Subject: Spring-loaded mobile work table

Hello,

We supply packing and assembly shops. Their people bend down to the bottom of every stack and reach up to the top. We want a mobile work table with a spring-loaded deck that finds its own height: it sinks as cartons are put on and rises as they are taken off.

Cartons measure up to 450 x 450 mm and weigh up to 20 kg. A full stack is about 400 mm high and weighs 50 to 90 kg, depending on the goods. The empty deck should stand at 850 mm, give or take 50, and the top of the stack should stay within 75 mm of the empty deck's height. One person with one hand tool must be able to set the table for other goods. A carton whipped off in one go mustn't make the deck crash. Somebody will load half as much again by mistake, and nothing may stay bent.

People load from the front and both sides, and the table must stay put meanwhile. They push it standing upright, so the grip belongs 900 to 1,050 mm above the floor. It parks in bays 900 mm deep, passes 750 mm gaps with its wheels at any angle, and crosses a 1 in 12 ramp, empty or full, without tipping. Two people lift it into a van, so 75 kg is the limit. It works indoors in the dry, with about 40 fills a day for ten years.

We expect to sell 600 a year and want to make them for about 650 euros each, wheels included. Our own sheet-metal and welding shop will build them. There is no money for press dies, and one fitter puts each table together with hand tools.

Please send us a design we can build a first table from.

Regards,
Purchasing and product planning

# The design

**What the stack asks of the springs**

1. **Rate.** A 400 mm stack of 90 kg (883 N) stays level if the deck sinks about 1 mm for each 2.2 N. A 50 kg stack needs about 1.2 N/mm. So the rate must be adjustable over nearly 2 to 1. I rate the table at 1,023 N (104 kg), to keep a full stack well off the lower stop.

2. **Eight equal springs, four to eight in use.** Gas springs push with nearly constant force, so they would not follow a growing stack. One large steel spring would follow, but could not be reset. Each of my springs has 3.3 mm wire, 54.5 mm outside diameter and 33 coils: 81,500 × 3.3⁴ / (8 × 51.2³ × 33) = 0.273 N/mm. Over 400 mm, eight carry 874 N and four carry 437 N, in steps of 11 kg.

3. **Extension springs.** A compression spring would need 559 mm of stroke plus 109 mm of shut coils. At 670 mm long and 51 mm mean diameter it would buckle without a rod inside. Extension springs hang straight. Mine are wound shut with 16 N of initial tension and fitted 38 mm stretched, so each pulls 26 N with the deck up. Six or more hold the 13.3 kg carriage against its upper stop.

4. **Stroke 559 mm.** Eight springs under 1,023 N and the carriage carry 144 N each, which sinks the deck about 430 mm. More than 120 mm is left. At full stroke a spring pulls 179 N and its wire sees about 705 MPa, under 45% of its strength.

**Carrying a deck from one side**

5. **One mast at the rear.** Four corner posts would guide the deck well but block loading from the sides. A single scissor with its pins inside a 508 mm deck cannot rise 559 mm. A double one has many pivots, and its leverage changes with height. A mast leaves three sides free. The price is an overhanging load.

6. **Rollers.** The load acts 338 mm in front of the springs' resultant. Two rollers a side, 119 mm apart, take 1,023 × 338 / 119 / 2 = 1,450 N each, or about 1,550 N with the carriage's weight. A 135 kg overload on four springs, grounded, raises this to about 2,200 N. Sliding pads at a friction of 0.2 would drag with 4 × 1,550 × 0.2 = 1,240 N, more than the load, and the deck would stick. So I use ball bearings of 44.45 × 12.7 mm.

7. **Plain rolled tracks.** Hardened linear guides would run better, but the 650 euro aim decides against them. Each track is an angle 50 × 40 × 5, its toe welded to a 40 × 10 flat. The 45 mm between their faces leaves the bearing 0.55 mm of play. Four more bearings run on the tracks' webs and take side loads. Their slots slant 15 degrees, so the fitter can set the play, nominally 0.2 mm a side.

8. **Arm and side plate in one piece.** A welded joint at the arm's root would sit where the bending is greatest. I cut both from one 5 mm plate, with a 30 mm radius below the root and 25 mm out of the bumper's recess above. The arm is about 50 mm deep at its weakest section. Under 135 kg it sees 1,324 × 272 / 2 / 2,060 = 87 MPa, before local peaks. It runs in a slot between the front cover and the mast's flange. At 30 mm wide, that slot would take a finger, so both edges stand 1.5 mm from the arm and leave 8 mm, which only the tip of a small finger can enter.

**Stopping the deck**

9. **Below,** the side plates land on the rear rail. **Above,** two rubber bumpers meet the front upper bar. The worst 20 kg carton comes off a table set to four springs: it has sunk them 180 mm and leaves ½ × 196 × 0.18 = 17.6 J. I estimate that the bumpers take 20 J in 14 mm.

**Setting the springs with one key**

10. Two socket screws release the top cover. The front cover then lifts by its top lip, or by a blind finger recess once the deck is pressed down, and bares the springs. Each unhooks from its lower bar and stays hanging on the upper one. Grooves at 64 mm pitch keep the eyes apart.

**Standing and rolling**

11. **Base 769 × 533 mm.** The deck's middle lies well between the axles. Empty, the table is rear-heavy, so the front rail is a 100 × 50 × 8 angle, whose flange puts 2.3 kg at the far end, and a 380 × 80 × 10 flat on it adds 2.4 kg. The side rails run 90 mm past the rear rail and carry the rear casters there. With the casters under the mast and no flat, a pull of 58 N at the crown would lift the empty table's front with the brakes on. As built, the weight acts 183 mm in front of the rear wheels even when these are turned forward, so it takes 71 × 9.81 × 183 / 955 = 133 N. Pulling the empty table up the ramp takes about 80 N.

12. **Casters.** Rigid ones stand in front. Swivels stand at the rear, near the handle, with brakes that lock wheel and swivel together. Wheels are 102 × 32 mm.

13. **Handle.** A 25.4 mm tube arches up behind the mast, with its crown's centre 955 mm above the floor.

**Making 600 a year without dies**

- Mast, deck, covers, clip and caster receivers: laser and press brake. Bends need an inside radius of about one thickness. The clip's tight hem is of soft sheet.
- Side plates, cross plate, handle tabs: laser, with play at tabs.
- Rails, front weight, tracks, ties, seats, brackets: sawn stock, coped, drilled or tapped where needed.
- Hanger bars: S355 rod above and in the lower front, mild steel in the lower rear. Grooves are milled, and the rear lower bar is bent to a U.
- Spacers: turned from free-cutting bar, zinc plated.
- Springs: coiled, stress relieved, blackened.
- Handle: CNC tube bender, one radius.
- Body, carriage and handle: MIG welded in jigs, powder coated with threads masked.
- Bought: casters, bearings, E-clips, bumpers, grommet, fasteners.

**Order of assembly**

1. Weld tracks to strips over a gauge, then strips, seats and brackets into the mast. Stand it on the rear rail. Add cross bar, clip, side rails, front rail with its weight, and receivers.
2. Weld the carriage, and the tabs to the handle. Coat these, the body and the covers.
3. Bolt on casters and handle.
4. Fit rollers and bumpers to the carriage, lower it into the tracks and set the side play from the open front, with each arm 1.5 mm from the mast's flange.
5. Thread the springs on the upper bars, screw these down from above, prop the deck and hook the springs below.
6. Slide in the front cover, screw on the top cover and try the table with a test load.

**Check against the brief**

- Stack top within 75 mm: met by calculation, about 45 mm at worst with the right number of springs. Roller friction is to be tested.
- Empty deck 800 to 900 mm: met, 857 mm on six springs or more and about 827 mm on four.
- Cartons 450 × 450 mm: met, deck 508 × 508 mm.
- 20 kg carton whipped off: to be tested, 17.6 J against an estimated 20 J.
- 135 kg without lasting bend: met in the main sections, missed locally. I expect small yielded spots at the weld ends of the bumper lugs and the deck, so the side plates and the deck must be strengthened there before release. The local stresses, and the thicker plate or stronger steel that they call for, have still to be worked out, and the carriage may gain only about 2 kg, or six springs no longer hold it up. The model that follows still lacks this strengthening. The mast's wall beside the bar seats also needs a load test.
- Setting by one person with one tool: met, two screws and one key.
- Loading from three sides: met, the mast stands behind the deck and nothing rises above the other three edges.
- Staying put: to be tested with the chosen brakes.
- Grip height: met, 955 mm.
- Bay 900 mm: met, 819 mm over the handle.
- Gap 750 mm: met, about 666 mm with both brake pedals turned outwards.
- Ramp, 4.8 degrees: met by estimate. The worst cases are empty with the swivels turned forward, and full across the slope. Both tip at about 20 degrees. A tilt test should confirm it.
- Mass 75 kg: 71 kg as drawn, but not yet shown for the finished table. The strengthening, the damper and any change against tipping must together stay within 4 kg.
- Ten years, about 100,000 fills: to be tested.
- Indoors in the dry: met, all steel parts that we make are painted, zinc plated or blackened.
- One fitter with hand tools: only bolts, clips and hooks are left after welding, and the carriage weighs 13.3 kg. Building the first table must show whether he manages alone.
- 650 euros: not costed. Bought parts, material and shop hours have to be priced before release. Plain tracks, stock sections, bought casters and no dies serve it.

Weak spots in the model that follows:

- There is no damper, and a whole load sliding off at once releases about 240 J, which would bend the bars and could injure someone. The rise must be damped before release. A straight damper with 559 mm of stroke would be over 1,100 mm long when drawn out, too long for the mast, so another kind, its drive and its force have still to be worked out.
- With the brakes on, a pull of more than about 133 N at the crown can still lift the empty table's front. The side rails must carry the rear casters further back, for which the bay leaves about 80 mm. What pull the table has to withstand is a question for you.
- The tracks are not hardened and may wear. The life test must measure this, and if the rollers' play grows too large, hardened running strips must be added and the 45 mm between the tracks' faces widened to suit.

design.py (build123d, millimetres) builds the pieces and their assembly, and ends with product, the parts list, where each made piece names the folder of its shop programs. Its other words: bodies: what moves as one, the first standing still; joins: how the copies of a body hold; joints: a tree, each at 0 in the pose drawn; holds_by: the pair that keeps a setting, or hand, or load; stops: copies that meet at the end of a range; couples: gears, screws, belts and cables; rolls: how it runs on the floor; springs: their two ends; order: each copy with the way it comes from, and how far; show: about six seconds of the product at work; along: threaded on before the wire is fixed; carries: the load of its use; yearly: how many are made in a year; spec: the ratings, loads, sizes and flows of such a product. Part 1 of 2:

FILE: design.py
"""Self-adjusting spring-loaded mobile work table, rated 104 kg."""
from math import cos, radians, sin, tan

from build123d import *


IN = 25.4
PLATE, CHEEK_T, SHEET = 6, 5, 3  # gauges of flat bars, of the carriage's plates, of the receivers
MAST_T, TOP_T, DECK_T, COVER_T = 2.5, 2.5, 2, 1.5  # of mast, top cover, deck and front cover
PLAY = 0.5  # of tabs and rods in cut holes
CORNER_R = 3  # of the sheet that hands meet

# Base
BASE_W, BASE_L, BASE_Z = 533, 679, 131
REAR_REACH = 90  # of the side rails past the rear rail, with the rear casters under them, against tipping back
RAIL_H, RAIL_W, RAIL_T = 50, 65, 6  # rolled angle; its R6 root and round toes are left square, and all that meets it clears them
FRONT_RAIL_W, FRONT_RAIL_T = 100, 8  # angle 100 x 50 x 8, whose flange braces the corners and weighs against the mast
WEIGHT_L, WEIGHT_W, WEIGHT_T, WEIGHT_Y = 380, 80, 10, 17  # flat 80 x 10 on that flange, clear of the angle's root
COPE, COPE_X, COPE_R = 7, BASE_W / 2 - RAIL_W - PLAY, 8  # rear rail over the side rails' roots; front rail round their flanges
LEDGE_Z = BASE_Z + RAIL_T
CROSS_BAR_L, CROSS_BAR_H = 508, 25
CLIP_L, CLIP_H, CLIP_T, CLIP_Z = 102, 19, 2, 132
RECEIVER_W, RECEIVER_L, RECEIVER_H = 76, 127, 14
SCALLOP_L, SCALLOP_H = 52, 3

# Mast and covers
MAST_W, MAST_D, MAST_FLANGE = BASE_W - 2 * RAIL_T, 158, 45  # the side rails are set against the mast in the jig
MAST_BACK = BASE_L - RAIL_T
MAST_Y, MAST_Z, TOP_Z = MAST_BACK - MAST_D, 149, 908
MAST_TOP, WALL_X = TOP_Z - TOP_T, MAST_W / 2 - MAST_T
STEP_L, STEP_H = 8, 4  # the front flanges end lower, under the cover's lip
TRACK_LEG, TRACK_W, TRACK_T, TRACK_X = 50, 40, 5, 166  # rolled angle 50 x 40 x 5, with parallel legs and a square heel
STRIP_T = 10  # flat 40 x 10; the angle's toe is welded to it over a gauge that leaves the rollers 0.5 of play or more
STRIP_Y = MAST_BACK - MAST_T - STRIP_T
TRACK_Y, TRACK_Z = STRIP_Y - TRACK_LEG, LEDGE_Z + RAIL_T  # the mast stands on the rear rail by its tracks
TOP_FRONT, TOP_REAR, TOP_SKIRT = 2 - MAST_D / 2, MAST_D / 2 + 2 * TOP_T, 25  # from the screws; the skirt's bend begins behind the mast
SCREW_X, SCREW_Y, SCREW_HOLE = 248, MAST_Y + MAST_D / 2, 7.5
BRACKET_W, BRACKET_L, BRACKET_T = 20, 30, 8
COVER_W, EAR_W, EAR_H, EAR_R = 415, 511, 35, 2  # between cover and mast flanges the arms have slots of 8, against fingers
COVER_H, PANEL_W, CLIP_GAP = MAST_TOP - LEDGE_Z, COVER_W - 4 * COVER_T, COVER_T + 2 * PLAY
RETURN_L, RETURN_TURN, RETURN_Z = 16, 135, (30, COVER_H - EAR_H - 5)  # the long edges are folded back for stiffness
LIP, LIP_R, STRAP_W, STRAP_L = 16, 5, 20, 94  # the lip's two straps reach the cover screws
GROMMET_Z, GROMMET_D, GROMMET_HOLE, GROMMET_LIP = 840, 41, 35, 4
GROMMET_BORE, GROMMET_FLOOR = 22, 1.5  # a blind finger recess, which keeps fingers from the coils

# Springs and their bars: five in the front row, three in the rear
WIRE, SPRING_OD, COILS, INITIAL_TENSION = 3.3, 54.5, 33, 16  # wound shut, 0.273 N/mm; 705 MPa at the lower stop
EYE_D = 21  # inside: each end coil is drawn in to a small eye, closed round the upper bar and open as a hook below
SPRING_SHUT = (COILS + 1) * WIRE + 2 * EYE_D  # inside the eyes; with the deck up they are stretched 38 and pull 26 N each
SPRING_PITCH = 64
FRONT_ROW, REAR_ROW = -54, 28  # from the tracks' front face
FRONT_X, REAR_X = ([i * SPRING_PITCH for i in range(-n, n + 1)] for n in (2, 1))
SPRINGS = [(x, FRONT_ROW) for x in FRONT_X] + [(x, REAR_ROW) for x in REAR_X]
SADDLE, SADDLE_R = 2, 2.5  # each eye lies in a groove that follows its curve
UPPER_D, UPPER_Z, UPPER_L, UPPER_FLAT, BAR_SCREW_X = 20, 892.5, 2 * WALL_X - 4, 20, 245  # screwed down through flats on its ends
HOOK_Z = 706
SPRING_Z, SPRING_TOP = HOOK_Z + SADDLE - WIRE / 2, UPPER_Z + (UPPER_D + WIRE) / 2 - SADDLE  # middle of the wire
SEAT_W, SEAT_L, SEAT_T = 20, 110, 8
SEAT_Y, SEAT_Z = TRACK_Y + (FRONT_ROW + REAR_ROW) / 2, UPPER_Z - UPPER_D / 2
TRACK_TOP = SEAT_Z - 1.5  # under the rear upper bar

# Deck; then the carriage, measured from the tracks' front face and the top of the arms
DECK, DECK_EDGE, DECK_Y, DECK_Z, STROKE = 508, 31, -5, 857, 559
ARM_X, ARM_H, ARM_TIP, ARM_Z = 209, 50, 127 - TRACK_Y, DECK_Z - DECK_T
CHEEK_X = ARM_X + CHEEK_T / 2
TIE_T, TIE_Y = 3, (ARM_TIP, ARM_TIP + 165)  # the second tie stiffens the middle of the deck
ARM_SLOT, ARM_SLOT_L = CHEEK_T + PLAY, 10  # in the deck's rear edge
BUMPER_D, BUMPER_H, BUMPER_STUD = 1.5 * IN, 1.25 * IN, IN / 2  # upper stop, under the front upper bar; the two give 14 and take 20 J
LUG, LUG_Z, LUG_NOTCH = 40, SEAT_Z - BUMPER_H - PLATE - ARM_Z, 12  # the bumper's seat, across the side plate's edge
CHEEK_FRONT, CHEEK_REAR, CHEEK_TOP = -76, 44, 14  # past the bumpers' stroke the top meets the rear upper bar, before any roller
ROOT_R, RECESS_R = 30, 25  # blends at the arm's root: under it, and out of the lug's recess in its top edge
CHEEK_FOOT = TRACK_Z + STROKE - ARM_Z  # lower stop, on the rear rail; the rated load stays 120 above it
CROSS_Y, CROSS_TOP, CROSS_WAIST, CROSS_FOOT, APRON_X = -9, 20, -110, -156, 125
TENON, TENON_Z = 20, (-20, -85)
WINDOW_W, WINDOW_H, WINDOW_Z = 200, 128, -68
FRONT_BAR_D, FRONT_BAR_L = 16, 2 * (ARM_X + CHEEK_T)
REAR_BAR_D, REAR_BAR_X, REAR_BAR_R, REAR_BAR_LEG = 12, 104, 18, 44  # a U through the cross plate
FRONT_BAR_Z, REAR_BAR_Z = (HOOK_Z + d / 2 - ARM_Z for d in (FRONT_BAR_D, REAR_BAR_D))

# Rollers: inch ball bearing 1633 and E-clip 5133-62; the nuts take 18 N m, which the spacer's neck bears
BEARING_ID, BEARING_OD, BEARING_W, RING_D = 5 / 8 * IN, 1.75 * IN, IN / 2, 24
SHOULDER_D, SHOULDER_L, JOURNAL_D, SPACER_L, SPACER_BORE = 22, 6, 15.83, 22.5, 9.7
GROOVE_D, GROOVE_W, GROOVE_Z, E_CLIP_OD, E_CLIP_T = 12.3, 1.45, SHOULDER_L + BEARING_W + 0.1, 23.9, 1.27
CHAMFER = 0.4
BOLT_HOLE, SIDE_PLAY = 10, 0.2
ADJUST, SLANT = 10, 15  # the guide rollers are wedged to the tracks in steep slots, whose flanks bear the side load
# Both run inside the track: a load presses the upper on the flange and the lower on the strip, a lifted nose the other way round
SIDE_ROLLERS = [(TRACK_T + BEARING_OD / 2, -10), (STRIP_Y - TRACK_Y - BEARING_OD / 2, -129)]
GUIDE_X, GUIDE_Z = TRACK_X - BEARING_OD / 2 - SIDE_PLAY, (0, -93)

# Handle
TUBE_D, TUBE_WALL, HANDLE_R, HANDLE_Z = 25.4, 1.6, 100, 818
HANDLE_STUB, HANDLE_RUN = 22, 60
SWEEP, ARCH = 120, 90  # the arch leans 45 degrees; it is one bend, with no short straight at its crown
RUN_WAY = Vector(-cos(radians(45)), cos(radians(SWEEP)), 0.5)
SWEEP_WAY = Vector(RUN_WAY.X, 0, RUN_WAY.Z).normalized()
HANDLE_X = (HANDLE_R + HANDLE_RUN) * -RUN_WAY.X - HANDLE_R * (1 - cos(radians(SWEEP))) * SWEEP_WAY.X
TAB_W, HANDLE_BOLT_X, VENT = 34, TRACK_X + TRACK_W / 2, 6  # the bolts go through the mast's back into the track strips

# Casters: 4 x 1 1/4 in wheel, standard top plate 2 1/2 x 3 5/8 in with holes at 1 3/4 x 2 7/8 in
WHEEL_R, WHEEL_W, HUB_L, AXLE_D = 2 * IN, 1.25 * IN, 39, 9.5
PAD_W, PAD_L, PAD_T, PAD_HOLES, PAD_HOLE = 63.5, 92, 3, (1.75 * IN, 2.875 * IN), 8.7
STUD_HOLE = 8.2  # four 5/16 in studs stand in the receiver, plug welded from above and ground flush
CASTER_X, CASTER_H = (BASE_W - RECEIVER_W) / 2, BASE_Z - SHEET
FRONT_Y, REAR_Y = RECEIVER_L / 2, BASE_L + REAR_REACH - RECEIVER_L / 2
FORK_IN, FORK_T, TRAIL, RACE_R, HEEL_Z, CROWN_Z, RACE_Z = 20, 3, 33, 30, 106, 112, 119
PEDAL_Y, PEDAL_Z, PEDAL_TURN = 71, 102, 25
RIB_W, RIB_H, BAND_Z, BAND_T, RIVET_D, RIVET_PITCH = 24, 2, 86, 1.5, 5, 12

# Unified threads: diameter, pitch
UNC_1_4, UNC_5_16, UNC_3_8 = (IN / 4, IN / 20), (5 / 16 * IN, IN / 18), (3 / 8 * IN, IN / 16)
ROLLER_SCREW_L, HANDLE_BOLT_L, BAR_SCREW_L, COVER_SCREW_L, STUD_L = 1.75 * IN, 0.75 * IN, 0.75 * IN, IN / 2, 5 / 8 * IN
ROLLER_NUT_H, CASTER_NUT_H, WASHER_T, LOCK_WASHER_T, HANDLE_WASHER_T = 11.5, 6.4, 2, 1.6, 2.4

UP = (Align.CENTER, Align.CENTER, Align.MIN)
DOWN = (Align.CENTER, Align.CENTER, Align.MAX)
SIDES = (-1, 1)


def folded(points, t, plane):
    """The section of sheet t thick, folded along a mid-line through points, with t as the inside radius."""
    with BuildSketch() as section:
        with BuildLine():
            FilletPolyline(*points, radius=1.5 * t)
        trace(line_width=t)
    return plane * section.sketch.clean()


def channel(width, depth, t, plane):
    """An inverted U of sheet, by its outside sizes, with its back on the plane's x axis."""
    x, top = (width - t) / 2, -t / 2
    return folded([(-x, -depth), (-x, top), (x, top), (x, -depth)], t, plane)


def corners(part, t):
    """The edges that run through sheet t thick."""
    return part.edges().filter_by(lambda e: abs(e.length - t) < 0.01)


def angle(width, height, t, length):
    with BuildPart() as p:
        with BuildSketch(Plane.YZ):
            Polygon((0, 0), (width, 0), (width, t), (t, t), (t, height), (0, height), align=None)
        extrude(amount=length / 2, both=True)
    return p.part


def flat_bar(length, height, t=PLATE):
    with BuildPart() as p:
        Box(length, t, height, align=(Align.CENTER, Align.MIN, Align.MIN))
    return p.part


def rod(d, length):
    with BuildPart() as p:
        with BuildSketch(Plane.YZ):
            Circle(d / 2)
        extrude(amount=length / 2, both=True)
    return p.part


def saddles(d, side, places=FRONT_X):
    """The grooves for the springs' eyes, on top of a rod (side 1) or under it (-1)."""
    with BuildPart() as p:
        with Locations([(x, 0, side * (d / 2 - SADDLE - EYE_D / 2)) for x in places]):
            Torus(EYE_D / 2 + SADDLE_R, SADDLE_R, rotation=(90, 90, 0))
    return p.part


# ---- Body

def make_side_rail():
    return angle(RAIL_W, RAIL_H, RAIL_T, BASE_L + REAR_REACH - FRONT_RAIL_T)


def make_rear_rail():
    with BuildPart() as p:
        add(angle(RAIL_W, RAIL_H, RAIL_T, BASE_W - 2 * RAIL_T))
        with Locations([(s * (BASE_W / 2 - RAIL_T), RAIL_W / 2) for s in SIDES]):
            Box(2 * COPE, RAIL_W, 2 * COPE, mode=Mode.SUBTRACT)
    return p.part


def make_front_rail():
    with BuildPart() as p:
        add(angle(FRONT_RAIL_W, RAIL_H, FRONT_RAIL_T, BASE_W))
        with BuildSketch():
            with Locations((COPE_X, FRONT_RAIL_T)):
                Rectangle(BASE_W, FRONT_RAIL_W, align=Align.MIN)
                Circle(COPE_R, align=(Align.CENTER, Align.MIN))
            mirror(about=Plane.YZ)
        extrude(amount=FRONT_RAIL_T, mode=Mode.SUBTRACT)
    return p.part


def make_front_weight():
    return flat_bar(WEIGHT_L, WEIGHT_T, WEIGHT_W)


def make_cross_bar():
    return flat_bar(CROSS_BAR_L, CROSS_BAR_H)


def make_cover_clip():
    """A hemmed strip, in whose slot the front cover stands. Origin: under the middle of the fold."""
    with BuildPart() as p:
        with BuildSketch(Plane.YZ):
            with Locations((0, CLIP_H)):
                SlotOverall(2 * CLIP_H, CLIP_GAP + 2 * CLIP_T, rotation=90)
                SlotOverall(2 * (CLIP_H - CLIP_T), CLIP_GAP, rotation=90, mode=Mode.SUBTRACT)
        extrude(amount=CLIP_L / 2, both=True)
        split(bisect_by=Plane.XY.offset(CLIP_H), keep=Keep.BOTTOM)
    return p.part


def make_caster_receiver():
    with BuildPart() as p:
        extrude(channel(RECEIVER_W, RECEIVER_H, SHEET, Plane.XZ), RECEIVER_L / 2, both=True)
        with BuildSketch(Plane.YZ):
            with Locations((0, -RECEIVER_H + SCALLOP_H / 2)):
                Trapezoid(SCALLOP_L, SCALLOP_H, 45)
        extrude(amount=RECEIVER_W, both=True, mode=Mode.SUBTRACT)
        with GridLocations(*PAD_HOLES, 2, 2):
            Hole(STUD_HOLE / 2)
    return p.part


def make_mast_shell():
    """Origin: middle of the back's lower outside edge."""
    x, back, front, tip = (MAST_W - MAST_T) / 2, -MAST_T / 2, MAST_T / 2 - MAST_D, MAST_W / 2 - MAST_FLANGE
    with BuildPart() as p:
        wall = [(-tip, front), (-x, front), (-x, back), (x, back), (x, front), (tip, front)]
        extrude(folded(wall, MAST_T, Plane.XY), MAST_TOP - MAST_Z, dir=(0, 0, 1))
        with Locations((0, -MAST_D, MAST_TOP - MAST_Z)):
            Box(BASE_W, 2 * STEP_L, 2 * STEP_H, mode=Mode.SUBTRACT)
        with BuildSketch(Plane.XZ):
            with Locations([(s * HANDLE_BOLT_X, HANDLE_Z - MAST_Z) for s in SIDES]):
                Circle(BOLT_HOLE / 2)
        extrude(amount=MAST_T, mode=Mode.SUBTRACT)
    return p.part


def make_track(side):
    """The flange points to the side wall. Origin: foot of the heel."""
    with BuildPart() as p:
        with BuildSketch():
            Polygon((0, 0), (side * TRACK_W, 0), (side * TRACK_W, TRACK_T), (side * TRACK_T, TRACK_T), (side * TRACK_T, TRACK_LEG),
                    (0, TRACK_LEG), align=None)
        extrude(amount=TRACK_TOP - TRACK_Z, dir=(0, 0, 1))
    return p.part


def make_left_track():
    return make_track(-1)


def make_right_track():
    return make_track(1)


def make_track_strip():
    """The track's rear flange, tapped for the handle's bolt."""
    with BuildPart() as p:
        add(flat_bar(TRACK_W, TRACK_TOP - MAST_Z, STRIP_T))
        with Locations(Plane.XZ * Pos(0, HANDLE_Z - MAST_Z)):
            Hole(UNC_3_8[0] / 2)
    return p.part


def make_cover_bracket():
    """Origin: top of the tapped hole."""
    with BuildPart() as p:
        with Locations((WALL_X - SCREW_X - BRACKET_W / 2, 0)):
            Box(BRACKET_W, BRACKET_L, BRACKET_T, align=DOWN)
        Hole(UNC_1_4[0] / 2)
    return p.part


def make_bar_seat():
    """A ledge on the side wall. Origin: its top, between the tapped holes for the bars' screws."""
    with BuildPart() as p:
        with Locations((WALL_X - BAR_SCREW_X - SEAT_W / 2, 0)):
            Box(SEAT_W, SEAT_L, SEAT_T, align=DOWN)
        with GridLocations(0, REAR_ROW - FRONT_ROW, 1, 2):
            Hole(UNC_1_4[0] / 2)
    return p.part


def make_upper_bar():
    with BuildPart() as p:
        add(rod(UPPER_D, UPPER_L))
        add(saddles(UPPER_D, 1), mode=Mode.SUBTRACT)
        with Locations([(s * UPPER_L / 2, 0) for s in SIDES]):
            Box(2 * UPPER_FLAT, UPPER_D, UPPER_D, align=UP, mode=Mode.SUBTRACT)
        with Locations([(s * BAR_SCREW_X, 0) for s in SIDES]):
            Hole(SCREW_HOLE / 2)
    return p.part


# ---- Covers and handle

def make_front_cover():
    """Origin: middle of the lower front edge."""
    mid, top = COVER_T / 2, COVER_H - COVER_T / 2
    with BuildPart() as p:
        extrude(folded([(mid, 0), (mid, top), (STRAP_L, top)], COVER_T, Plane.YZ), EAR_W / 2, both=True)
        with BuildSketch(Plane.XZ):
            with Locations([(s * (PANEL_W + EAR_W) / 2, 0) for s in SIDES]):
                RectangleRounded(EAR_W, 2 * (COVER_H - EAR_H), EAR_R)
        extrude(amount=-COVER_T, mode=Mode.SUBTRACT)
        with BuildSketch(Plane.XY.offset(COVER_H)):
            with Locations((0, LIP + STRAP_L / 2)):
                RectangleRounded(EAR_W - 2 * STRAP_W, STRAP_L, LIP_R)
            with Locations([(s * SCREW_X, SCREW_Y - MAST_Y + COVER_T) for s in SIDES]):
                Circle(SCREW_HOLE / 2)
        extrude(amount=-COVER_T, mode=Mode.SUBTRACT)
        fillet([e for e in corners(p, COVER_T) if e.center().Z < 1 or abs(e.center().X) > EAR_W / 2 - 1], CORNER_R)
        knee = 1.5 * COVER_T * tan(radians(RETURN_TURN / 2))
        corner = Vector(PANEL_W / 2 + knee, mid)
        tip = corner + Vector(knee + RETURN_L, 0).rotate(Axis.Z, RETURN_TURN)
        edges = [(-tip.X, tip.Y), (-corner.X, mid), corner, tip]
        extrude(folded(edges, COVER_T, Plane.XY.offset(RETURN_Z[0])), RETURN_Z[1] - RETURN_Z[0], dir=(0, 0, 1))
        with Locations(Plane.XZ * Pos(0, GROMMET_Z - LEDGE_Z)):
            Hole(GROMMET_HOLE / 2)
    return p.part


def make_top_cover():
    """Origin: middle of the top, between the screws."""
    rear, top = TOP_REAR - TOP_T / 2, -TOP_T / 2
    with BuildPart() as p:
        extrude(folded([(TOP_FRONT, top), (rear, top), (rear, -TOP_SKIRT)], TOP_T, Plane.YZ), MAST_W / 2, both=True)
        fillet(corners(p, TOP_T), CORNER_R)
        with Locations([(s * SCREW_X, 0) for s in SIDES]):
            Hole(SCREW_HOLE / 2)
    return p.part


def make_handle():
    """Origin: midway between the tube's ends."""
    with BuildPart() as p:
        with BuildLine() as path:
            stub = Line((HANDLE_X, 0, 0), (HANDLE_X, HANDLE_STUB, 0))
            out = stub @ 1 + (Vector(0, sin(radians(SWEEP))) + SWEEP_WAY * (1 - cos(radians(SWEEP)))) * HANDLE_R
            TangentArc(stub @ 1, out, tangent=(0, 1, 0))
            top = Line(out, out + RUN_WAY * HANDLE_RUN) @ 1
            mirror(about=Plane.YZ)
            TangentArc(top, (-top.X, top.Y, top.Z), tangent=RUN_WAY)
        with BuildSketch(Plane.XZ):
            with Locations((HANDLE_X, 0)):
                Circle(TUBE_D / 2)
                Circle(TUBE_D / 2 - TUBE_WALL, mode=Mode.SUBTRACT)
        sweep(path=path.wire())
    return p.part


def make_handle_tab():
    """Origin: the bolt's hole; the second hole vents the tube."""
    reach = HANDLE_X - HANDLE_BOLT_X
    with BuildPart() as p:
        with BuildSketch(Plane.XZ):
            with Locations((reach / 2, 0)):
                SlotCenterToCenter(reach, TAB_W)
            Circle(BOLT_HOLE / 2, mode=Mode.SUBTRACT)
            with Locations((reach, 0)):
                Circle(VENT / 2, mode=Mode.SUBTRACT)
        extrude(amount=-PLATE)
    return p.part


# ---- Deck and carriage

def make_deck():
    """Origin: middle of the top. The four corners are left open."""
    with BuildPart() as p:
        for plane in (Plane.XZ, Plane.YZ):
            extrude(channel(DECK, DECK_EDGE, DECK_T, plane), DECK / 2 - 2 * DECK_T, both=True)
        with BuildSketch():
            with Locations([(s * CHEEK_X, DECK / 2) for s in SIDES]):
                SlotOverall(2 * ARM_SLOT_L, ARM_SLOT, rotation=90)
        extrude(amount=-DECK_EDGE, mode=Mode.SUBTRACT)
        fillet(corners(p, DECK_T).group_by(Axis.Z)[0], CORNER_R)
    return p.part

def make_side_plate():
    lug_front, lug_rear = (FRONT_ROW + s * (LUG / 2 + PLAY + RECESS_R * tan(radians(45 / 2))) for s in SIDES)
    with BuildPart() as p:
        with BuildSketch(Plane.YZ) as s:
            Polygon((ARM_TIP, 0), (ARM_TIP, -ARM_H), (CHEEK_FRONT, -ARM_H), (CHEEK_FRONT, CHEEK_FOOT), (CHEEK_REAR, CHEEK_FOOT),
                    (CHEEK_REAR, CHEEK_TOP), (lug_rear + CHEEK_TOP - LUG_Z, CHEEK_TOP), (lug_rear, LUG_Z), (lug_front, LUG_Z),
                    (lug_front + LUG_Z, 0), align=None)
            fillet(s.vertices().sort_by_distance((CHEEK_FRONT, -ARM_H))[0], ROOT_R)
            fillet(s.vertices().filter_by(lambda v: abs(v.Y - LUG_Z) < 0.01), RECESS_R)
            fillet(s.vertices().filter_by(lambda v: v.Y < CHEEK_FOOT + 1 or v.Y > CHEEK_TOP - 1), 5)
            fillet(s.vertices().group_by(Axis.X)[0].sort_by(Axis.Y)[0], CORNER_R)
            with Locations(SIDE_ROLLERS):
                Circle(BOLT_HOLE / 2, mode=Mode.SUBTRACT)
            with Locations((FRONT_ROW, LUG_Z)):  # for the bumper's stud
                SlotOverall(2 * BUMPER_STUD, LUG_NOTCH, rotation=90, mode=Mode.SUBTRACT)
            with Locations((FRONT_ROW, FRONT_BAR_Z - (FRONT_BAR_D + PLAY) / 2)):  # the springs pull the bar up into this notch
                SlotCenterToCenter(FRONT_BAR_D, FRONT_BAR_D + PLAY, rotation=90, mode=Mode.SUBTRACT)
            with Locations([(CROSS_Y + CHEEK_T / 2, z) for z in TENON_Z]):
                Rectangle(CHEEK_T + PLAY, TENON + PLAY, mode=Mode.SUBTRACT)
        extrude(amount=CHEEK_T / 2, both=True)
    return p.part

def make_cross_plate():
    with BuildPart() as p:
        with BuildSketch(Plane.XZ):
            for half, foot in ((ARM_X, CROSS_WAIST), (APRON_X, CROSS_FOOT)):
                with Locations((0, (CROSS_TOP + foot) / 2)):
                    Rectangle(2 * half, CROSS_TOP - foot)
            with Locations([(0, z) for z in TENON_Z]):
                Rectangle(2 * (ARM_X + CHEEK_T), TENON)
            with Locations((0, WINDOW_Z)):
                RectangleRounded(WINDOW_W, WINDOW_H, 10, mode=Mode.SUBTRACT)
            with Locations([Pos(s * GUIDE_X, z) * Rot(Z=s * SLANT) for s in SIDES for z in GUIDE_Z]):
                SlotCenterToCenter(ADJUST, BOLT_HOLE, rotation=90, mode=Mode.SUBTRACT)
            with Locations([(s * REAR_BAR_X, REAR_BAR_Z - PLAY) for s in SIDES]):  # the bar lies against the top of its holes
                Circle(REAR_BAR_D / 2 + PLAY, mode=Mode.SUBTRACT)
        extrude(amount=-CHEEK_T)
    return p.part


def make_arm_tie():
    return flat_bar(2 * ARM_X, ARM_H, TIE_T)


def make_bumper_lug():
    with BuildPart() as p:
        Box(LUG, LUG, PLATE, align=UP)
        Hole(UNC_5_16[0] / 2)
    return p.part


def make_front_lower_bar():
    with BuildPart() as p:
        add(rod(FRONT_BAR_D, FRONT_BAR_L))
        add(saddles(FRONT_BAR_D, -1), mode=Mode.SUBTRACT)
    return p.part


def make_rear_lower_bar():
    with BuildPart() as p:
        with BuildLine():
            FilletPolyline((REAR_BAR_X, -REAR_BAR_LEG), (REAR_BAR_X, 0), (-REAR_BAR_X, 0), (-REAR_BAR_X, -REAR_BAR_LEG), radius=REAR_BAR_R)
        with BuildSketch(Plane.XZ.offset(REAR_BAR_LEG)):
            with Locations((REAR_BAR_X, 0)):
                Circle(REAR_BAR_D / 2)
        sweep()
        add(saddles(REAR_BAR_D, -1, REAR_X), mode=Mode.SUBTRACT)
    return p.part


def make_spacer():
    with BuildPart() as p:
        Cylinder(SHOULDER_D / 2, SHOULDER_L, align=UP)
        Cylinder(JOURNAL_D / 2, SPACER_L, align=UP)
        ends = p.edges().filter_by(GeomType.CIRCLE).group_by(Axis.Z)
        chamfer(ends[0] + ends[-1], CHAMFER)
        with BuildSketch(Plane.XY.offset(GROOVE_Z)):
            Circle(SHOULDER_D / 2)
            Circle(GROOVE_D / 2, mode=Mode.SUBTRACT)
        extrude(amount=GROOVE_W, mode=Mode.SUBTRACT)
        Hole(SPACER_BORE / 2)
    return p.part


def ring(outside, bore, height):
    with BuildPart() as p:
        Cylinder(outside / 2, height, align=UP)
        Hole(bore / 2)
    return p.part


def make_spring():
    """The room of coils and eyes, as fitted."""
    return ring(SPRING_OD, SPRING_OD - 2 * WIRE, SPRING_TOP - SPRING_Z)


# ---- Bought parts

def socket_screw(d, length, key):
    with BuildPart() as p:
        Cylinder(0.75 * d, d, align=UP)
        chamfer(p.edges().sort_by(Axis.Z)[-1], d / 12)
        Cylinder(d / 2, length, align=DOWN)
        with BuildSketch(Plane.XY.offset(d)):
            RegularPolygon(key / 2, 6, major_radius=False)
        extrude(amount=-d / 2, mode=Mode.SUBTRACT)
    return p.part


def lock_nut(d, flats, height):
    with BuildPart() as p:
        with BuildSketch():
            RegularPolygon(flats / 2, 6, major_radius=False)
        extrude(amount=0.75 * height)
        Cylinder(0.47 * flats, height, align=UP)
        Hole(d / 2)
    return p.part


def make_roller_screw():
    return socket_screw(UNC_3_8[0], ROLLER_SCREW_L, 5 / 16 * IN)


def make_cover_screw():
    return socket_screw(UNC_1_4[0], COVER_SCREW_L, 3 / 16 * IN)


def make_bar_screw():
    return socket_screw(UNC_1_4[0], BAR_SCREW_L, 3 / 16 * IN)


def make_roller_nut():
    return lock_nut(UNC_3_8[0], 9 / 16 * IN, ROLLER_NUT_H)


def make_caster_nut():
    return lock_nut(UNC_5_16[0], IN / 2, CASTER_NUT_H)


def make_inner_ring():
    return ring(RING_D, BEARING_ID, BEARING_W)


def make_outer_ring():
    return ring(BEARING_OD, RING_D + 0.2, BEARING_W)


def make_washer():
    return ring(IN, 7 / 16 * IN, WASHER_T)


def make_handle_bolt():
    with BuildPart() as p:
        with BuildSketch():
            RegularPolygon(9 / 32 * IN, 6, major_radius=False)
        extrude(amount=6)
        Cylinder(UNC_3_8[0] / 2, HANDLE_BOLT_L, align=DOWN)
    return p.part


def make_weld_stud():
    with BuildPart() as p:
        Cylinder(UNC_5_16[0] / 2, STUD_L, align=DOWN)
    return p.part


def make_bumper():
    with BuildPart() as p:
        Cylinder(BUMPER_D / 2, BUMPER_H, align=UP)
        fillet(p.edges().sort_by(Axis.Z)[-1], 2)
        Cylinder(UNC_5_16[0] / 2, BUMPER_STUD, align=DOWN)
    return p.part


def split_washer(outside, bore, t):
    with BuildPart() as p:
        add(ring(outside, bore, t))
        Box(outside, 0.6, 3 * t, align=(Align.MIN, Align.CENTER, Align.CENTER), mode=Mode.SUBTRACT)
    return p.part


def make_lock_washer():
    return split_washer(12.4, 6.5, LOCK_WASHER_T)


def make_handle_washer():
    return split_washer(17.3, 9.7, HANDLE_WASHER_T)


def make_e_clip():
    with BuildPart() as p:
        add(ring(E_CLIP_OD, GROOVE_D, E_CLIP_T))
        Box(E_CLIP_OD, 0.84 * GROOVE_D, 5, align=(Align.MIN, Align.CENTER, Align.CENTER), mode=Mode.SUBTRACT)
    return p.part


def make_grommet():
    """The sheet lies about z = 0; the smaller lip, with its lead-in, is inside the mast."""
    bore, neck, face, t = GROMMET_BORE / 2, GROMMET_HOLE / 2, COVER_T / 2 + GROMMET_LIP, COVER_T / 2
    floor = GROMMET_FLOOR - face
    with BuildPart() as p:
        with BuildSketch(Plane.XZ) as s:
            Polygon((0, -face), (neck - 1, -face), (neck + 1.5, -t - 1), (neck + 1.5, -t), (neck, -t), (neck, t),
                    (GROMMET_D / 2, t), (GROMMET_D / 2, face), (bore, face), (bore, floor), (0, floor), align=None)
            fillet(s.vertices().group_by(Axis.Y)[-1], 2)
        revolve()
    return p.part


def make_wheel():
    """Crowned tread on a dished core; the axle lies along x."""
    w, hub, bore = WHEEL_W / 2, HUB_L / 2, AXLE_D / 2 + 0.1
    with BuildPart() as p:
        with BuildSketch():
            with BuildLine():
                Polyline((0, bore), (hub, bore), (hub, 13), (w - 2, 14), (w - 2, 18), (7, 20), (7, 29), (w - 3, 31), (w - 3, 34),
                         (w, 35), (w, WHEEL_R - 9))
                TangentArc((w, WHEEL_R - 9), (w - 6, WHEEL_R - 1), tangent=(0, 1))
                TangentArc((0, WHEEL_R), (w - 6, WHEEL_R - 1), tangent=(1, 0))
                mirror(about=Plane.YZ)
            make_face()
        revolve(axis=Axis.X)
    return p.part


def top_plate():
    with BuildPart() as p:
        with BuildSketch(Plane.XY.offset(CASTER_H)):
            RectangleRounded(PAD_W, PAD_L, 7)
            with GridLocations(*PAD_HOLES, 2, 2):
                Circle(PAD_HOLE / 2, mode=Mode.SUBTRACT)
        extrude(amount=-PAD_T)
    return p.part


def axle():
    """The caster's axle bolt with its head and nut, over the floor's origin."""
    out = FORK_IN + FORK_T + RIB_H
    with BuildPart() as p:
        with BuildSketch(Plane.YZ):
            with Locations((0, WHEEL_R)):
                Circle(AXLE_D / 2)
        extrude(amount=out + 9, both=True)
        with BuildSketch(Plane.YZ.offset(out), Plane.YZ.offset(-out - 7)):
            with Locations((0, WHEEL_R)):
                RegularPolygon(8, 6)
        extrude(amount=7)
    return p.part


def leg_ribs(top):
    """The pressed rib down each leg of a fork."""
    with BuildPart() as p:
        with BuildSketch(Plane.YZ.offset(FORK_IN), Plane.YZ.offset(-FORK_IN - FORK_T - RIB_H)):
            with Locations((0, WHEEL_R)):
                Circle(RIB_W / 2)
                Rectangle(RIB_W, top - WHEEL_R, align=(Align.CENTER, Align.MIN))
        extrude(amount=FORK_T + RIB_H)
    return p.part


def make_rigid_fork():
    """Each leg has two wings that flare out round the mounting nuts and taper to the axle."""
    top, (wing_x, wing_y) = CASTER_H - PAD_T, (31, 40)
    with BuildPart() as p:
        with BuildSketch():
            Polygon((FORK_IN, 0), (FORK_IN, 12), (wing_x, 30), (wing_x, wing_y), (wing_x + FORK_T, wing_y), (wing_x + FORK_T, 29),
                    (FORK_IN + FORK_T, 11), (FORK_IN + FORK_T, 0), align=None)
            mirror(about=Plane.XZ)
            mirror(about=Plane.YZ)
        extrude(amount=CASTER_H - 1.5)
        with BuildSketch(Plane.YZ):
            with BuildLine():
                RadiusArc((wing_y, CASTER_H), (12, WHEEL_R), 130)
                Line((0, WHEEL_R), (12, WHEEL_R))
                Line((0, CASTER_H), (wing_y, CASTER_H))
                mirror(about=Plane.YZ)
            make_face()
        extrude(amount=PAD_W, both=True, mode=Mode.INTERSECT)
        add([leg_ribs(top), top_plate(), axle()])
    return p.part


def make_swivel_plate():
    with BuildPart() as p:
        add(top_plate())
        with Locations((0, 0, RACE_Z)):
            Cylinder(RACE_R - 2, CASTER_H - RACE_Z, align=UP)
    return p.part


def make_swivel_fork():
    out, heel = FORK_IN + FORK_T, TRAIL + RIB_W / 2
    with BuildPart() as p:
        with BuildSketch() as plan:
            Circle(RACE_R)
            Polygon((-RACE_R, 0), (RACE_R, 0), (out, TRAIL - 12), (out, heel), (-out, heel), (-out, TRAIL - 12), align=None)
        extrude(amount=CROWN_Z)
        with BuildSketch():
            Circle(RACE_R - FORK_T)
            Rectangle(2 * FORK_IN, heel, align=(Align.CENTER, Align.MIN))
        extrude(amount=CROWN_Z - FORK_T, mode=Mode.SUBTRACT)
        with BuildSketch(Plane.YZ):
            Polygon((-RACE_R, CROWN_Z), (-RACE_R, CROWN_Z - 9), (TRAIL - 9, WHEEL_R - 8), (heel, WHEEL_R), (heel, HEEL_Z),
                    (RACE_R - 3, HEEL_Z), (RACE_R - 3, CROWN_Z), align=None)
        extrude(amount=RACE_R, both=True, mode=Mode.INTERSECT)
        with Locations((0, 0, CROWN_Z)):
            Cylinder(RACE_R - 4, RACE_Z - CROWN_Z, align=UP)
        with BuildSketch(Plane.YZ.offset(FORK_IN), Plane.YZ.offset(-out)):  # arms of the brake's bracket
            Polygon((heel, 90), (heel + 10, 90), (PEDAL_Y + 5, 98), (PEDAL_Y + 5, HEEL_Z), (heel, HEEL_Z), align=None)
        extrude(amount=FORK_T)
        with BuildSketch(Plane.YZ.offset(out + RIB_H), Plane.YZ.offset(-out - RIB_H - BAND_T)):  # its bands, riveted on the ribs
            with Locations((TRAIL, BAND_Z)):
                Rectangle(RIB_W, HEEL_Z - BAND_Z, align=(Align.CENTER, Align.MIN))
        extrude(amount=BAND_T)
        with Locations([(s * (out + RIB_H + BAND_T / 2), TRAIL + k * RIVET_PITCH / 2, BAND_Z + RIVET_D) for s in SIDES for k in SIDES]):
            Cylinder(RIVET_D / 2, 2 * BAND_T, rotation=(0, 90, 0))
        with Locations((0, TRAIL)):
            add([leg_ribs(HEEL_Z), axle()])
        with Locations((0, PEDAL_Y, PEDAL_Z)):
            add(rod(6, 2 * out + 3))
    return p.part


def make_brake_pedal():
    """Origin: its pivot. The shoe meets the tread when the pedal is down."""
    on_tread = Vector(WHEEL_R + 3, 0).rotate(Axis.Z, 40) + Vector(TRAIL - PEDAL_Y, WHEEL_R - PEDAL_Z)
    with BuildPart() as p:
        with BuildSketch(Plane.YZ) as s:
            Polygon((-8, 8), (-8, -8), (0, -19), (14, -19), (31, 0), (31, 8), align=None)
            fillet(s.vertices().group_by(Axis.Y)[0], 10)
            Circle(3.1, mode=Mode.SUBTRACT)
        extrude(amount=FORK_IN - 0.3, both=True)
        with Locations((0, 0, 6)):
            Box(2 * FORK_IN - 5, 80, 40, align=DOWN, mode=Mode.SUBTRACT)
        with BuildSketch(Plane.YZ):
            with Locations(on_tread.rotate(Axis.Z, PEDAL_TURN)):
                Circle(3)
        extrude(amount=FORK_IN - 1, both=True)
    return p.part


# ---- Places

CARRIAGE = Pos(0, TRACK_Y, ARM_Z)
RIGIDS, SWIVELS = ([Pos(s * CASTER_X, y) for s in SIDES] for y in (FRONT_Y, REAR_Y))
STUDS = [at * hole * Pos(Z=BASE_Z) for at in RIGIDS + SWIVELS for hole in GridLocations(*PAD_HOLES, 2, 2).local_locations]
COVER_SCREWS = [Pos(s * SCREW_X, SCREW_Y, TOP_Z) for s in SIDES]
BAR_SCREWS = [Pos(s * BAR_SCREW_X, TRACK_Y + row, UPPER_Z) for s in SIDES for row in (FRONT_ROW, REAR_ROW)]
HANDLE_BOLTS = [Pos(s * HANDLE_BOLT_X, MAST_BACK + PLATE, HANDLE_Z) * Rot(X=-90) for s in SIDES]
LUGS = [CARRIAGE * Pos(s * CHEEK_X, FRONT_ROW, LUG_Z) for s in SIDES]
# Each roller stands on its plate, with z toward the bearing
ROLLERS = ([CARRIAGE * Pos(s * ARM_X, y, z) * Rot(Y=-90 * s) for s in SIDES for y, z in SIDE_ROLLERS]
           + [CARRIAGE * Pos(s * GUIDE_X, CROSS_Y + CHEEK_T, z) * Rot(X=-90) for s in SIDES for z in GUIDE_Z])
# The guide rollers' heads face the open front, where the key sets them in the mast while a spanner holds the nut from the side
ON_SPACER, ON_PLATE, ON_WASHER = Pos(Z=SPACER_L), Pos(Z=-CHEEK_T) * Rot(X=180), Pos(Z=-CHEEK_T - WASHER_T) * Rot(X=180)
HEADS = [at * ON_SPACER for at in ROLLERS[:4]] + [at * ON_WASHER for at in ROLLERS[4:]]
NUTS = [at * ON_PLATE for at in ROLLERS[:4]] + [at * ON_SPACER for at in ROLLERS[4:]]

if __name__ == "__main__":
    side_rail, receiver, bracket, seat = make_side_rail(), make_caster_receiver(), make_cover_bracket(), make_bar_seat()
    upper_bar, tab, side_plate, tie = make_upper_bar(), make_handle_tab(), make_side_plate(), make_arm_tie()
    spacer, spring, wheel, stud, e_clip = make_spacer(), make_spring(), make_wheel(), make_weld_stud(), make_e_clip()
    rigid_fork, swivel_plate, swivel_fork, pedal = make_rigid_fork(), make_swivel_plate(), make_swivel_fork(), make_brake_pedal()
    inner_ring, outer_ring, roller_screw, roller_nut = make_inner_ring(), make_outer_ring(), make_roller_screw(), make_roller_nut()
    cover_screw, caster_nut, handle_bolt = make_cover_screw(), make_caster_nut(), make_handle_bolt()
    washer, lock_washer, handle_washer = make_washer(), make_lock_washer(), make_handle_washer()
    bar_screw, strip, lug, bumper = make_bar_screw(), make_track_strip(), make_bumper_lug(), make_bumper()
    assembly = Compound(children=[
        *[Pos(s * BASE_W / 2, (BASE_L + REAR_REACH + FRONT_RAIL_T) / 2, BASE_Z) * Rot(Z=90 * s) * side_rail for s in SIDES],  # Side rail
        Pos(0, 0, BASE_Z) * make_front_rail(),  # Front rail-1
        Pos(0, WEIGHT_Y, BASE_Z + FRONT_RAIL_T) * make_front_weight(),  # Front weight-1
        Pos(0, BASE_L, LEDGE_Z) * Rot(Z=180) * make_rear_rail(),  # Rear rail-1
        Pos(0, MAST_Y + MAST_T, LEDGE_Z) * make_cross_bar(),  # Cross bar-1
        Pos(0, MAST_Y - COVER_T / 2, CLIP_Z) * make_cover_clip(),  # Cover clip-1
        *[at * Pos(Z=BASE_Z) * receiver for at in RIGIDS + SWIVELS],  # Caster receiver
        Pos(0, MAST_BACK, MAST_Z) * make_mast_shell(),  # Mast shell-1
        Pos(-TRACK_X, TRACK_Y, TRACK_Z) * make_left_track(),  # Left track-1
        Pos(TRACK_X, TRACK_Y, TRACK_Z) * make_right_track(),  # Right track-1
        *[Pos(s * HANDLE_BOLT_X, STRIP_Y, MAST_Z) * strip for s in SIDES],  # Track strip
        *[Pos(s * SCREW_X, SCREW_Y, MAST_TOP - COVER_T) * Rot(Z=90 - 90 * s) * bracket for s in SIDES],  # Cover bracket
        *[Pos(s * BAR_SCREW_X, SEAT_Y, SEAT_Z) * Rot(Z=90 - 90 * s) * seat for s in SIDES],  # Bar seat
        *[Pos(0, TRACK_Y + row, UPPER_Z) * upper_bar for row in (FRONT_ROW, REAR_ROW)],  # Upper bar
        Pos(0, MAST_Y - COVER_T, LEDGE_Z) * make_front_cover(),  # Front cover-1
        Pos(0, MAST_Y - COVER_T / 2, GROMMET_Z) * Rot(X=90) * make_grommet(),  # Grommet-1
        Pos(0, SCREW_Y, TOP_Z) * make_top_cover(),  # Top cover-1
        *[at * lock_washer for at in COVER_SCREWS + BAR_SCREWS],  # Lock washer
        *[at * Pos(Z=LOCK_WASHER_T) * bar_screw for at in BAR_SCREWS],  # Bar screw
        *[at * Pos(Z=LOCK_WASHER_T) * cover_screw for at in COVER_SCREWS],  # Cover screw
        Pos(0, MAST_BACK + PLATE, HANDLE_Z) * make_handle(),  # Handle-1
        *[Pos(s * HANDLE_BOLT_X, MAST_BACK, HANDLE_Z) * Rot(Y=90 - 90 * s) * tab for s in SIDES],  # Handle tab
        *[at * handle_washer for at in HANDLE_BOLTS],  # Handle washer
        *[at * Pos(Z=HANDLE_WASHER_T) * handle_bolt for at in HANDLE_BOLTS],  # Handle bolt
        Pos(0, DECK_Y + DECK / 2, DECK_Z) * make_deck(),  # Deck-1
        *[CARRIAGE * Pos(s * CHEEK_X) * side_plate for s in SIDES],  # Side plate
        CARRIAGE * Pos(0, CROSS_Y) * make_cross_plate(),  # Cross plate-1
        *[CARRIAGE * Pos(0, y, -ARM_H) * tie for y in TIE_Y],  # Arm tie
        *[at * lug for at in LUGS],  # Bumper lug
        *[at * Pos(Z=PLATE) * bumper for at in LUGS],  # Bumper

        CARRIAGE * Pos(0, FRONT_ROW, FRONT_BAR_Z) * make_front_lower_bar(),  # Front lower bar-1
        CARRIAGE * Pos(0, REAR_ROW, REAR_BAR_Z) * make_rear_lower_bar(),  # Rear lower bar-1
        *[at * spacer for at in ROLLERS],  # Spacer
        *[at * Pos(Z=SHOULDER_L) * inner_ring for at in ROLLERS],  # Inner ring
        *[at * Pos(Z=SHOULDER_L) * outer_ring for at in ROLLERS],  # Outer ring
        *[at * Pos(Z=GROOVE_Z) * e_clip for at in ROLLERS],  # E-clip
        *[at * roller_screw for at in HEADS],  # Roller screw
        *[at * ON_PLATE * washer for at in ROLLERS[4:]],  # Washer
        *[at * roller_nut for at in NUTS],  # Roller nut
        *[Pos(x, TRACK_Y + row, SPRING_Z) * Rot(Z=90) * spring for x, row in SPRINGS],  # Spring
        *[at * rigid_fork for at in RIGIDS],  # Rigid fork
        *[at * Pos(Z=WHEEL_R) * wheel for at in RIGIDS],  # Front wheel
        *[at * swivel_plate for at in SWIVELS],  # Swivel plate
        *[at * swivel_fork for at in SWIVELS],  # Swivel fork
        *[at * Pos(0, TRAIL, WHEEL_R) * wheel for at in SWIVELS],  # Rear wheel
        *[at * Pos(0, PEDAL_Y, PEDAL_Z) * pedal for at in SWIVELS],  # Brake pedal
        *[at * stud for at in STUDS],  # Weld stud
        *[at * Pos(Z=-SHEET - PAD_T) * Rot(X=180) * caster_nut for at in STUDS],  # Caster nut
    ])


def copies(name, last, first=1):
    return [f"{name}-{i}" for i in range(first, last + 1)]


def made(name, material="mild steel S235", finish="light grey paint"):
    return {"folder": name.lower().replace(" ", "_"), "material": material, "finish": finish}


def fastener(name, size, length):
    """A screw's thread runs down from its head, a nut's up from its face."""
    thread = {"male": length < 0, "d": size[0], "pitch": size[1], "from": [0, 0, 0], "to": [0, 0, length]}
    return {"bought": name, "material": "steel", "finish": "zinc steel", "threads": [thread]}


def put(names, way=(0, 0, 1), travel=60):
    return {"put": [names] if isinstance(names, str) else names, "from": list(way), "travel": travel}


def group(name, steps, way=(0, 0, 1), travel=60):
    return [{"group": name, "steps": steps}, put("@" + name, way, travel)]


def axis(place, way=(0, 0, 1)):
    return list((place * Pos(*way)).position - place.position)

def roller_steps(i):
    """Bearing and clip go on the spacer; the screw and nut clamp that to the plate."""
    at = ROLLERS[i - 1]
    return [*group(f"roller {i}", [{"put": [f"Spacer-{i}"]}, put([f"Inner ring-{i}", f"Outer ring-{i}"], axis(at), 20),
                                   put(f"E-clip-{i}", axis(at, (-1, 0, 0)), 25)], axis(at), 10),
            *([put(f"Washer-{i - 4}", FRONT, 20)] if i > 4 else []),
            put(f"Roller screw-{i}", axis(HEADS[i - 1]), 50), put(f"Roller nut-{i}", axis(NUTS[i - 1]), 20)]


def hanger_steps(i, springs):
    """The springs are threaded on an upper bar and lowered with it; with the deck propped up, they are hooked under their lower bar."""
    return group(f"hanger {i}", [{"put": [f"Upper bar-{i}"]}, put(springs, RIGHT, 450)], travel=220)


LEFT, RIGHT, FRONT, REAR, BELOW = (-1, 0, 0), (1, 0, 0), (0, -1, 0), (0, 1, 0), (0, 0, -1)
RIGID = {"bought": "rigid caster 4 x 1 1/4 in, 125 kg", "material": "steel", "finish": "zinc steel"}
SWIVEL = {"bought": "swivel caster 4 x 1 1/4 in with total-lock brake, 125 kg", "material": "steel", "finish": "zinc steel"}
TYRE = {"material": "polyurethane", "finish": "#6b1f2a plastic", "grams": 220}  # a tread on a hard plastic core
BEARING = {"bought": "ball bearing 1633-2RS, 5/8 x 1 3/4 x 1/2 in", "material": "bearing steel 100Cr6", "finish": "steel"}
PAINTED = ["Side rail", "Front rail", "Rear rail", "Cross bar", "Caster receiver", "Mast shell", "Cover bracket", "Bar seat",
           "Front cover", "Top cover", "Handle", "Deck", "Side plate", "Cross plate", "Arm tie", "Bumper lug", "Rear lower bar",
           "Front weight"]
TRACKS, STRIPS, TIES = ["Left track-1", "Right track-1"], copies("Track strip", 2), copies("Arm tie", 2)
# MIG fillets, stitched along the sheet; the studs are plug welded
WELDS = [
    *[(rail, other) for rail in copies("Side rail", 2) for other in ("Front rail-1", "Rear rail-1", "Cross bar-1", "Mast shell-1")],
    *[(f"Caster receiver-{i + 1}", f"Side rail-{i % 2 + 1}") for i in range(4)],
    *[(f"Weld stud-{i + 1}", f"Caster receiver-{i // 4 + 1}") for i in range(16)],
    ("Front weight-1", "Front rail-1"),
    ("Cover clip-1", "Cross bar-1"), *zip(TRACKS, STRIPS), *[(track, "Rear rail-1") for track in TRACKS],
    *[(other, "Mast shell-1") for other in ["Rear rail-1", "Cross bar-1", *STRIPS, *copies("Cover bracket", 2), *copies("Bar seat", 2)]],
    *[(tab, "Handle-1") for tab in copies("Handle tab", 2)],
    *[(plate, other) for plate in copies("Side plate", 2) for other in ("Cross plate-1", *TIES, "Front lower bar-1", "Deck-1")],
    ("Rear lower bar-1", "Cross plate-1"), *[(tie, "Deck-1") for tie in TIES], *zip(copies("Bumper lug", 2), copies("Side plate", 2)),
]

product = {
    "name": "Self-adjusting spring-loaded mobile work table",
    "yearly": 600,
    "pieces": {
        **{name: made(name) for name in PAINTED},
        **{name: made(name, "structural steel S355") for name in ("Left track", "Right track", "Track strip", "Handle tab", "Front lower bar")},
        "Cover clip": made("Cover clip", "steel DC01"),
        "Upper bar": made("Upper bar", "structural steel S355", "zinc steel"),
        "Spacer": made("Spacer", "free-cutting steel 11SMnPb30", "zinc steel"),
        "Spring": made("Spring", "spring steel", "blackened steel"),
        "Bumper": fastener("rubber bumper 1 1/2 x 1 1/4 in, 60 Shore A, with steel stud 5/16-18 x 1/2 in", UNC_5_16, -BUMPER_STUD)
        | {"material": "rubber NR", "finish": "black rubber", "grams": 60},
        "Grommet": {"bought": "push-in blind rubber grommet for a 1 3/8 in hole", "material": "rubber", "finish": "black rubber"},
        "Inner ring": BEARING, "Outer ring": BEARING,
        "E-clip": {"bought": "E-clip 5133-62 for a 5/8 in shaft", "material": "spring steel", "finish": "blackened steel"},
        "Roller screw": fastener("socket head cap screw 3/8-16 x 1 3/4 in", UNC_3_8, -ROLLER_SCREW_L),
        "Roller nut": fastener("nylon-insert lock nut 3/8-16", UNC_3_8, ROLLER_NUT_H),
        "Washer": {"bought": "flat washer 3/8 in USS", "material": "steel", "finish": "zinc steel"},
        "Cover screw": {**fastener("socket head cap screw 1/4-20 x 1/2 in", UNC_1_4, -COVER_SCREW_L), "finish": "blackened steel"},
        "Bar screw": fastener("socket head cap screw 1/4-20 x 3/4 in", UNC_1_4, -BAR_SCREW_L),
        "Handle washer": {"bought": "split lock washer 3/8 in", "material": "steel", "finish": "zinc steel"},
        "Lock washer": {"bought": "split lock washer 1/4 in", "material": "steel", "finish": "blackened steel"},
        "Handle bolt": fastener("hex bolt 3/8-16 x 3/4 in", UNC_3_8, -HANDLE_BOLT_L),
        "Weld stud": {**fastener("weld stud 5/16-18 x 5/8 in, no flange", UNC_5_16, -STUD_L), "material": "mild steel", "finish": "steel"},
        "Caster nut": fastener("thin nylon-insert lock nut 5/16-18", UNC_5_16, CASTER_NUT_H),
        "Rigid fork": RIGID, "Front wheel": RIGID | TYRE,
        "Swivel plate": SWIVEL, "Swivel fork": SWIVEL, "Brake pedal": SWIVEL, "Rear wheel": SWIVEL | TYRE,
    },
    "bodies": {
        "body": ["Mast shell-1"],
        "carriage": ["Deck-1", "Cross plate-1", *TIES, "Front lower bar-1", "Rear lower bar-1", *copies("Side plate", 2),
                     *copies("Bumper lug", 2), *copies("Bumper", 2), *copies("Washer", 4),
                     *[c for name in ("Spacer", "Inner ring", "E-clip", "Roller screw", "Roller nut") for c in copies(name, 8)]],
        **{f"roller {i}": [f"Outer ring-{i}"] for i in range(1, 9)},
        **{f"{name.lower()} {i}": [f"{name}-{i}"] for name in ("Front wheel", "Swivel fork", "Rear wheel", "Brake pedal") for i in (1, 2)},
    },
    "joins": [[a, b, "weld"] for a, b in WELDS] + [[f"E-clip-{i}", f"Spacer-{i}", "snap"] for i in range(1, 9)],
    "joints": [
        {"name": "lift", "type": "slide", "on": "body", "moves": "carriage", "at": list(CARRIAGE.position), "axis": [0, 0, 1],
         "range": [-STROKE, 0], "holds_by": "load"},
        *[{"name": f"roller {i}", "type": "hinge", "on": "carriage", "moves": f"roller {i}",
           "at": list((at * Pos(Z=SHOULDER_L + BEARING_W / 2)).position), "axis": axis(at)} for i, at in enumerate(ROLLERS, 1)],
        *[joint for i, x in ((1, -CASTER_X), (2, CASTER_X)) for joint in (
            {"name": f"front wheel {i}", "type": "hinge", "on": "body", "moves": f"front wheel {i}", "at": [x, FRONT_Y, WHEEL_R], "axis": RIGHT},
            {"name": f"swivel {i}", "type": "hinge", "on": "body", "moves": f"swivel fork {i}", "at": [x, REAR_Y, RACE_Z], "axis": [0, 0, 1]},
            {"name": f"rear wheel {i}", "type": "hinge", "on": f"swivel fork {i}", "moves": f"rear wheel {i}",
             "at": [x, REAR_Y + TRAIL, WHEEL_R], "axis": RIGHT},
            # The pedal blocks the swivel too, and a cam past centre in the caster keeps it down
            {"name": f"brake {i}", "type": "hinge", "on": f"swivel fork {i}", "moves": f"brake pedal {i}", "at": [x, REAR_Y + PEDAL_Y, PEDAL_Z],
             "axis": LEFT, "range": [0, PEDAL_TURN], "holds_by": [f"Brake pedal-{i}", f"Swivel fork-{i}"]})],
    ],
    "stops": [
        {"joint": "lift", "at": 0, "between": ["Bumper-1", "Upper bar-1"]},
        {"joint": "lift", "at": -STROKE, "between": ["Side plate-1", "Rear rail-1"]},
        *[{"joint": f"brake {i}", "at": PEDAL_TURN, "between": [f"Brake pedal-{i}", f"Rear wheel-{i}"]} for i in (1, 2)],
    ],
    # Rollers 5 to 8 turn only while a side load presses them on a track
    "couples": [{"follows": f"roller {i}", "drive": "lift", "between": [f"Outer ring-{i}", way], "friction": True}
                for i, way in enumerate((TRACKS[0], STRIPS[0], TRACKS[1], STRIPS[1]), 1)],
    "springs": [{"copy": f"Spring-{i}", "from": ["body", [x, TRACK_Y + row, SPRING_TOP]], "to": ["carriage", [x, TRACK_Y + row, SPRING_Z]]}
                for i, (x, row) in enumerate(SPRINGS, 1)],
    "rolls": {"along": FRONT, "wheels": [[f"{name.lower()} {i}", f"{name}-{i}"] for name in ("Front wheel", "Rear wheel") for i in (1, 2)]},
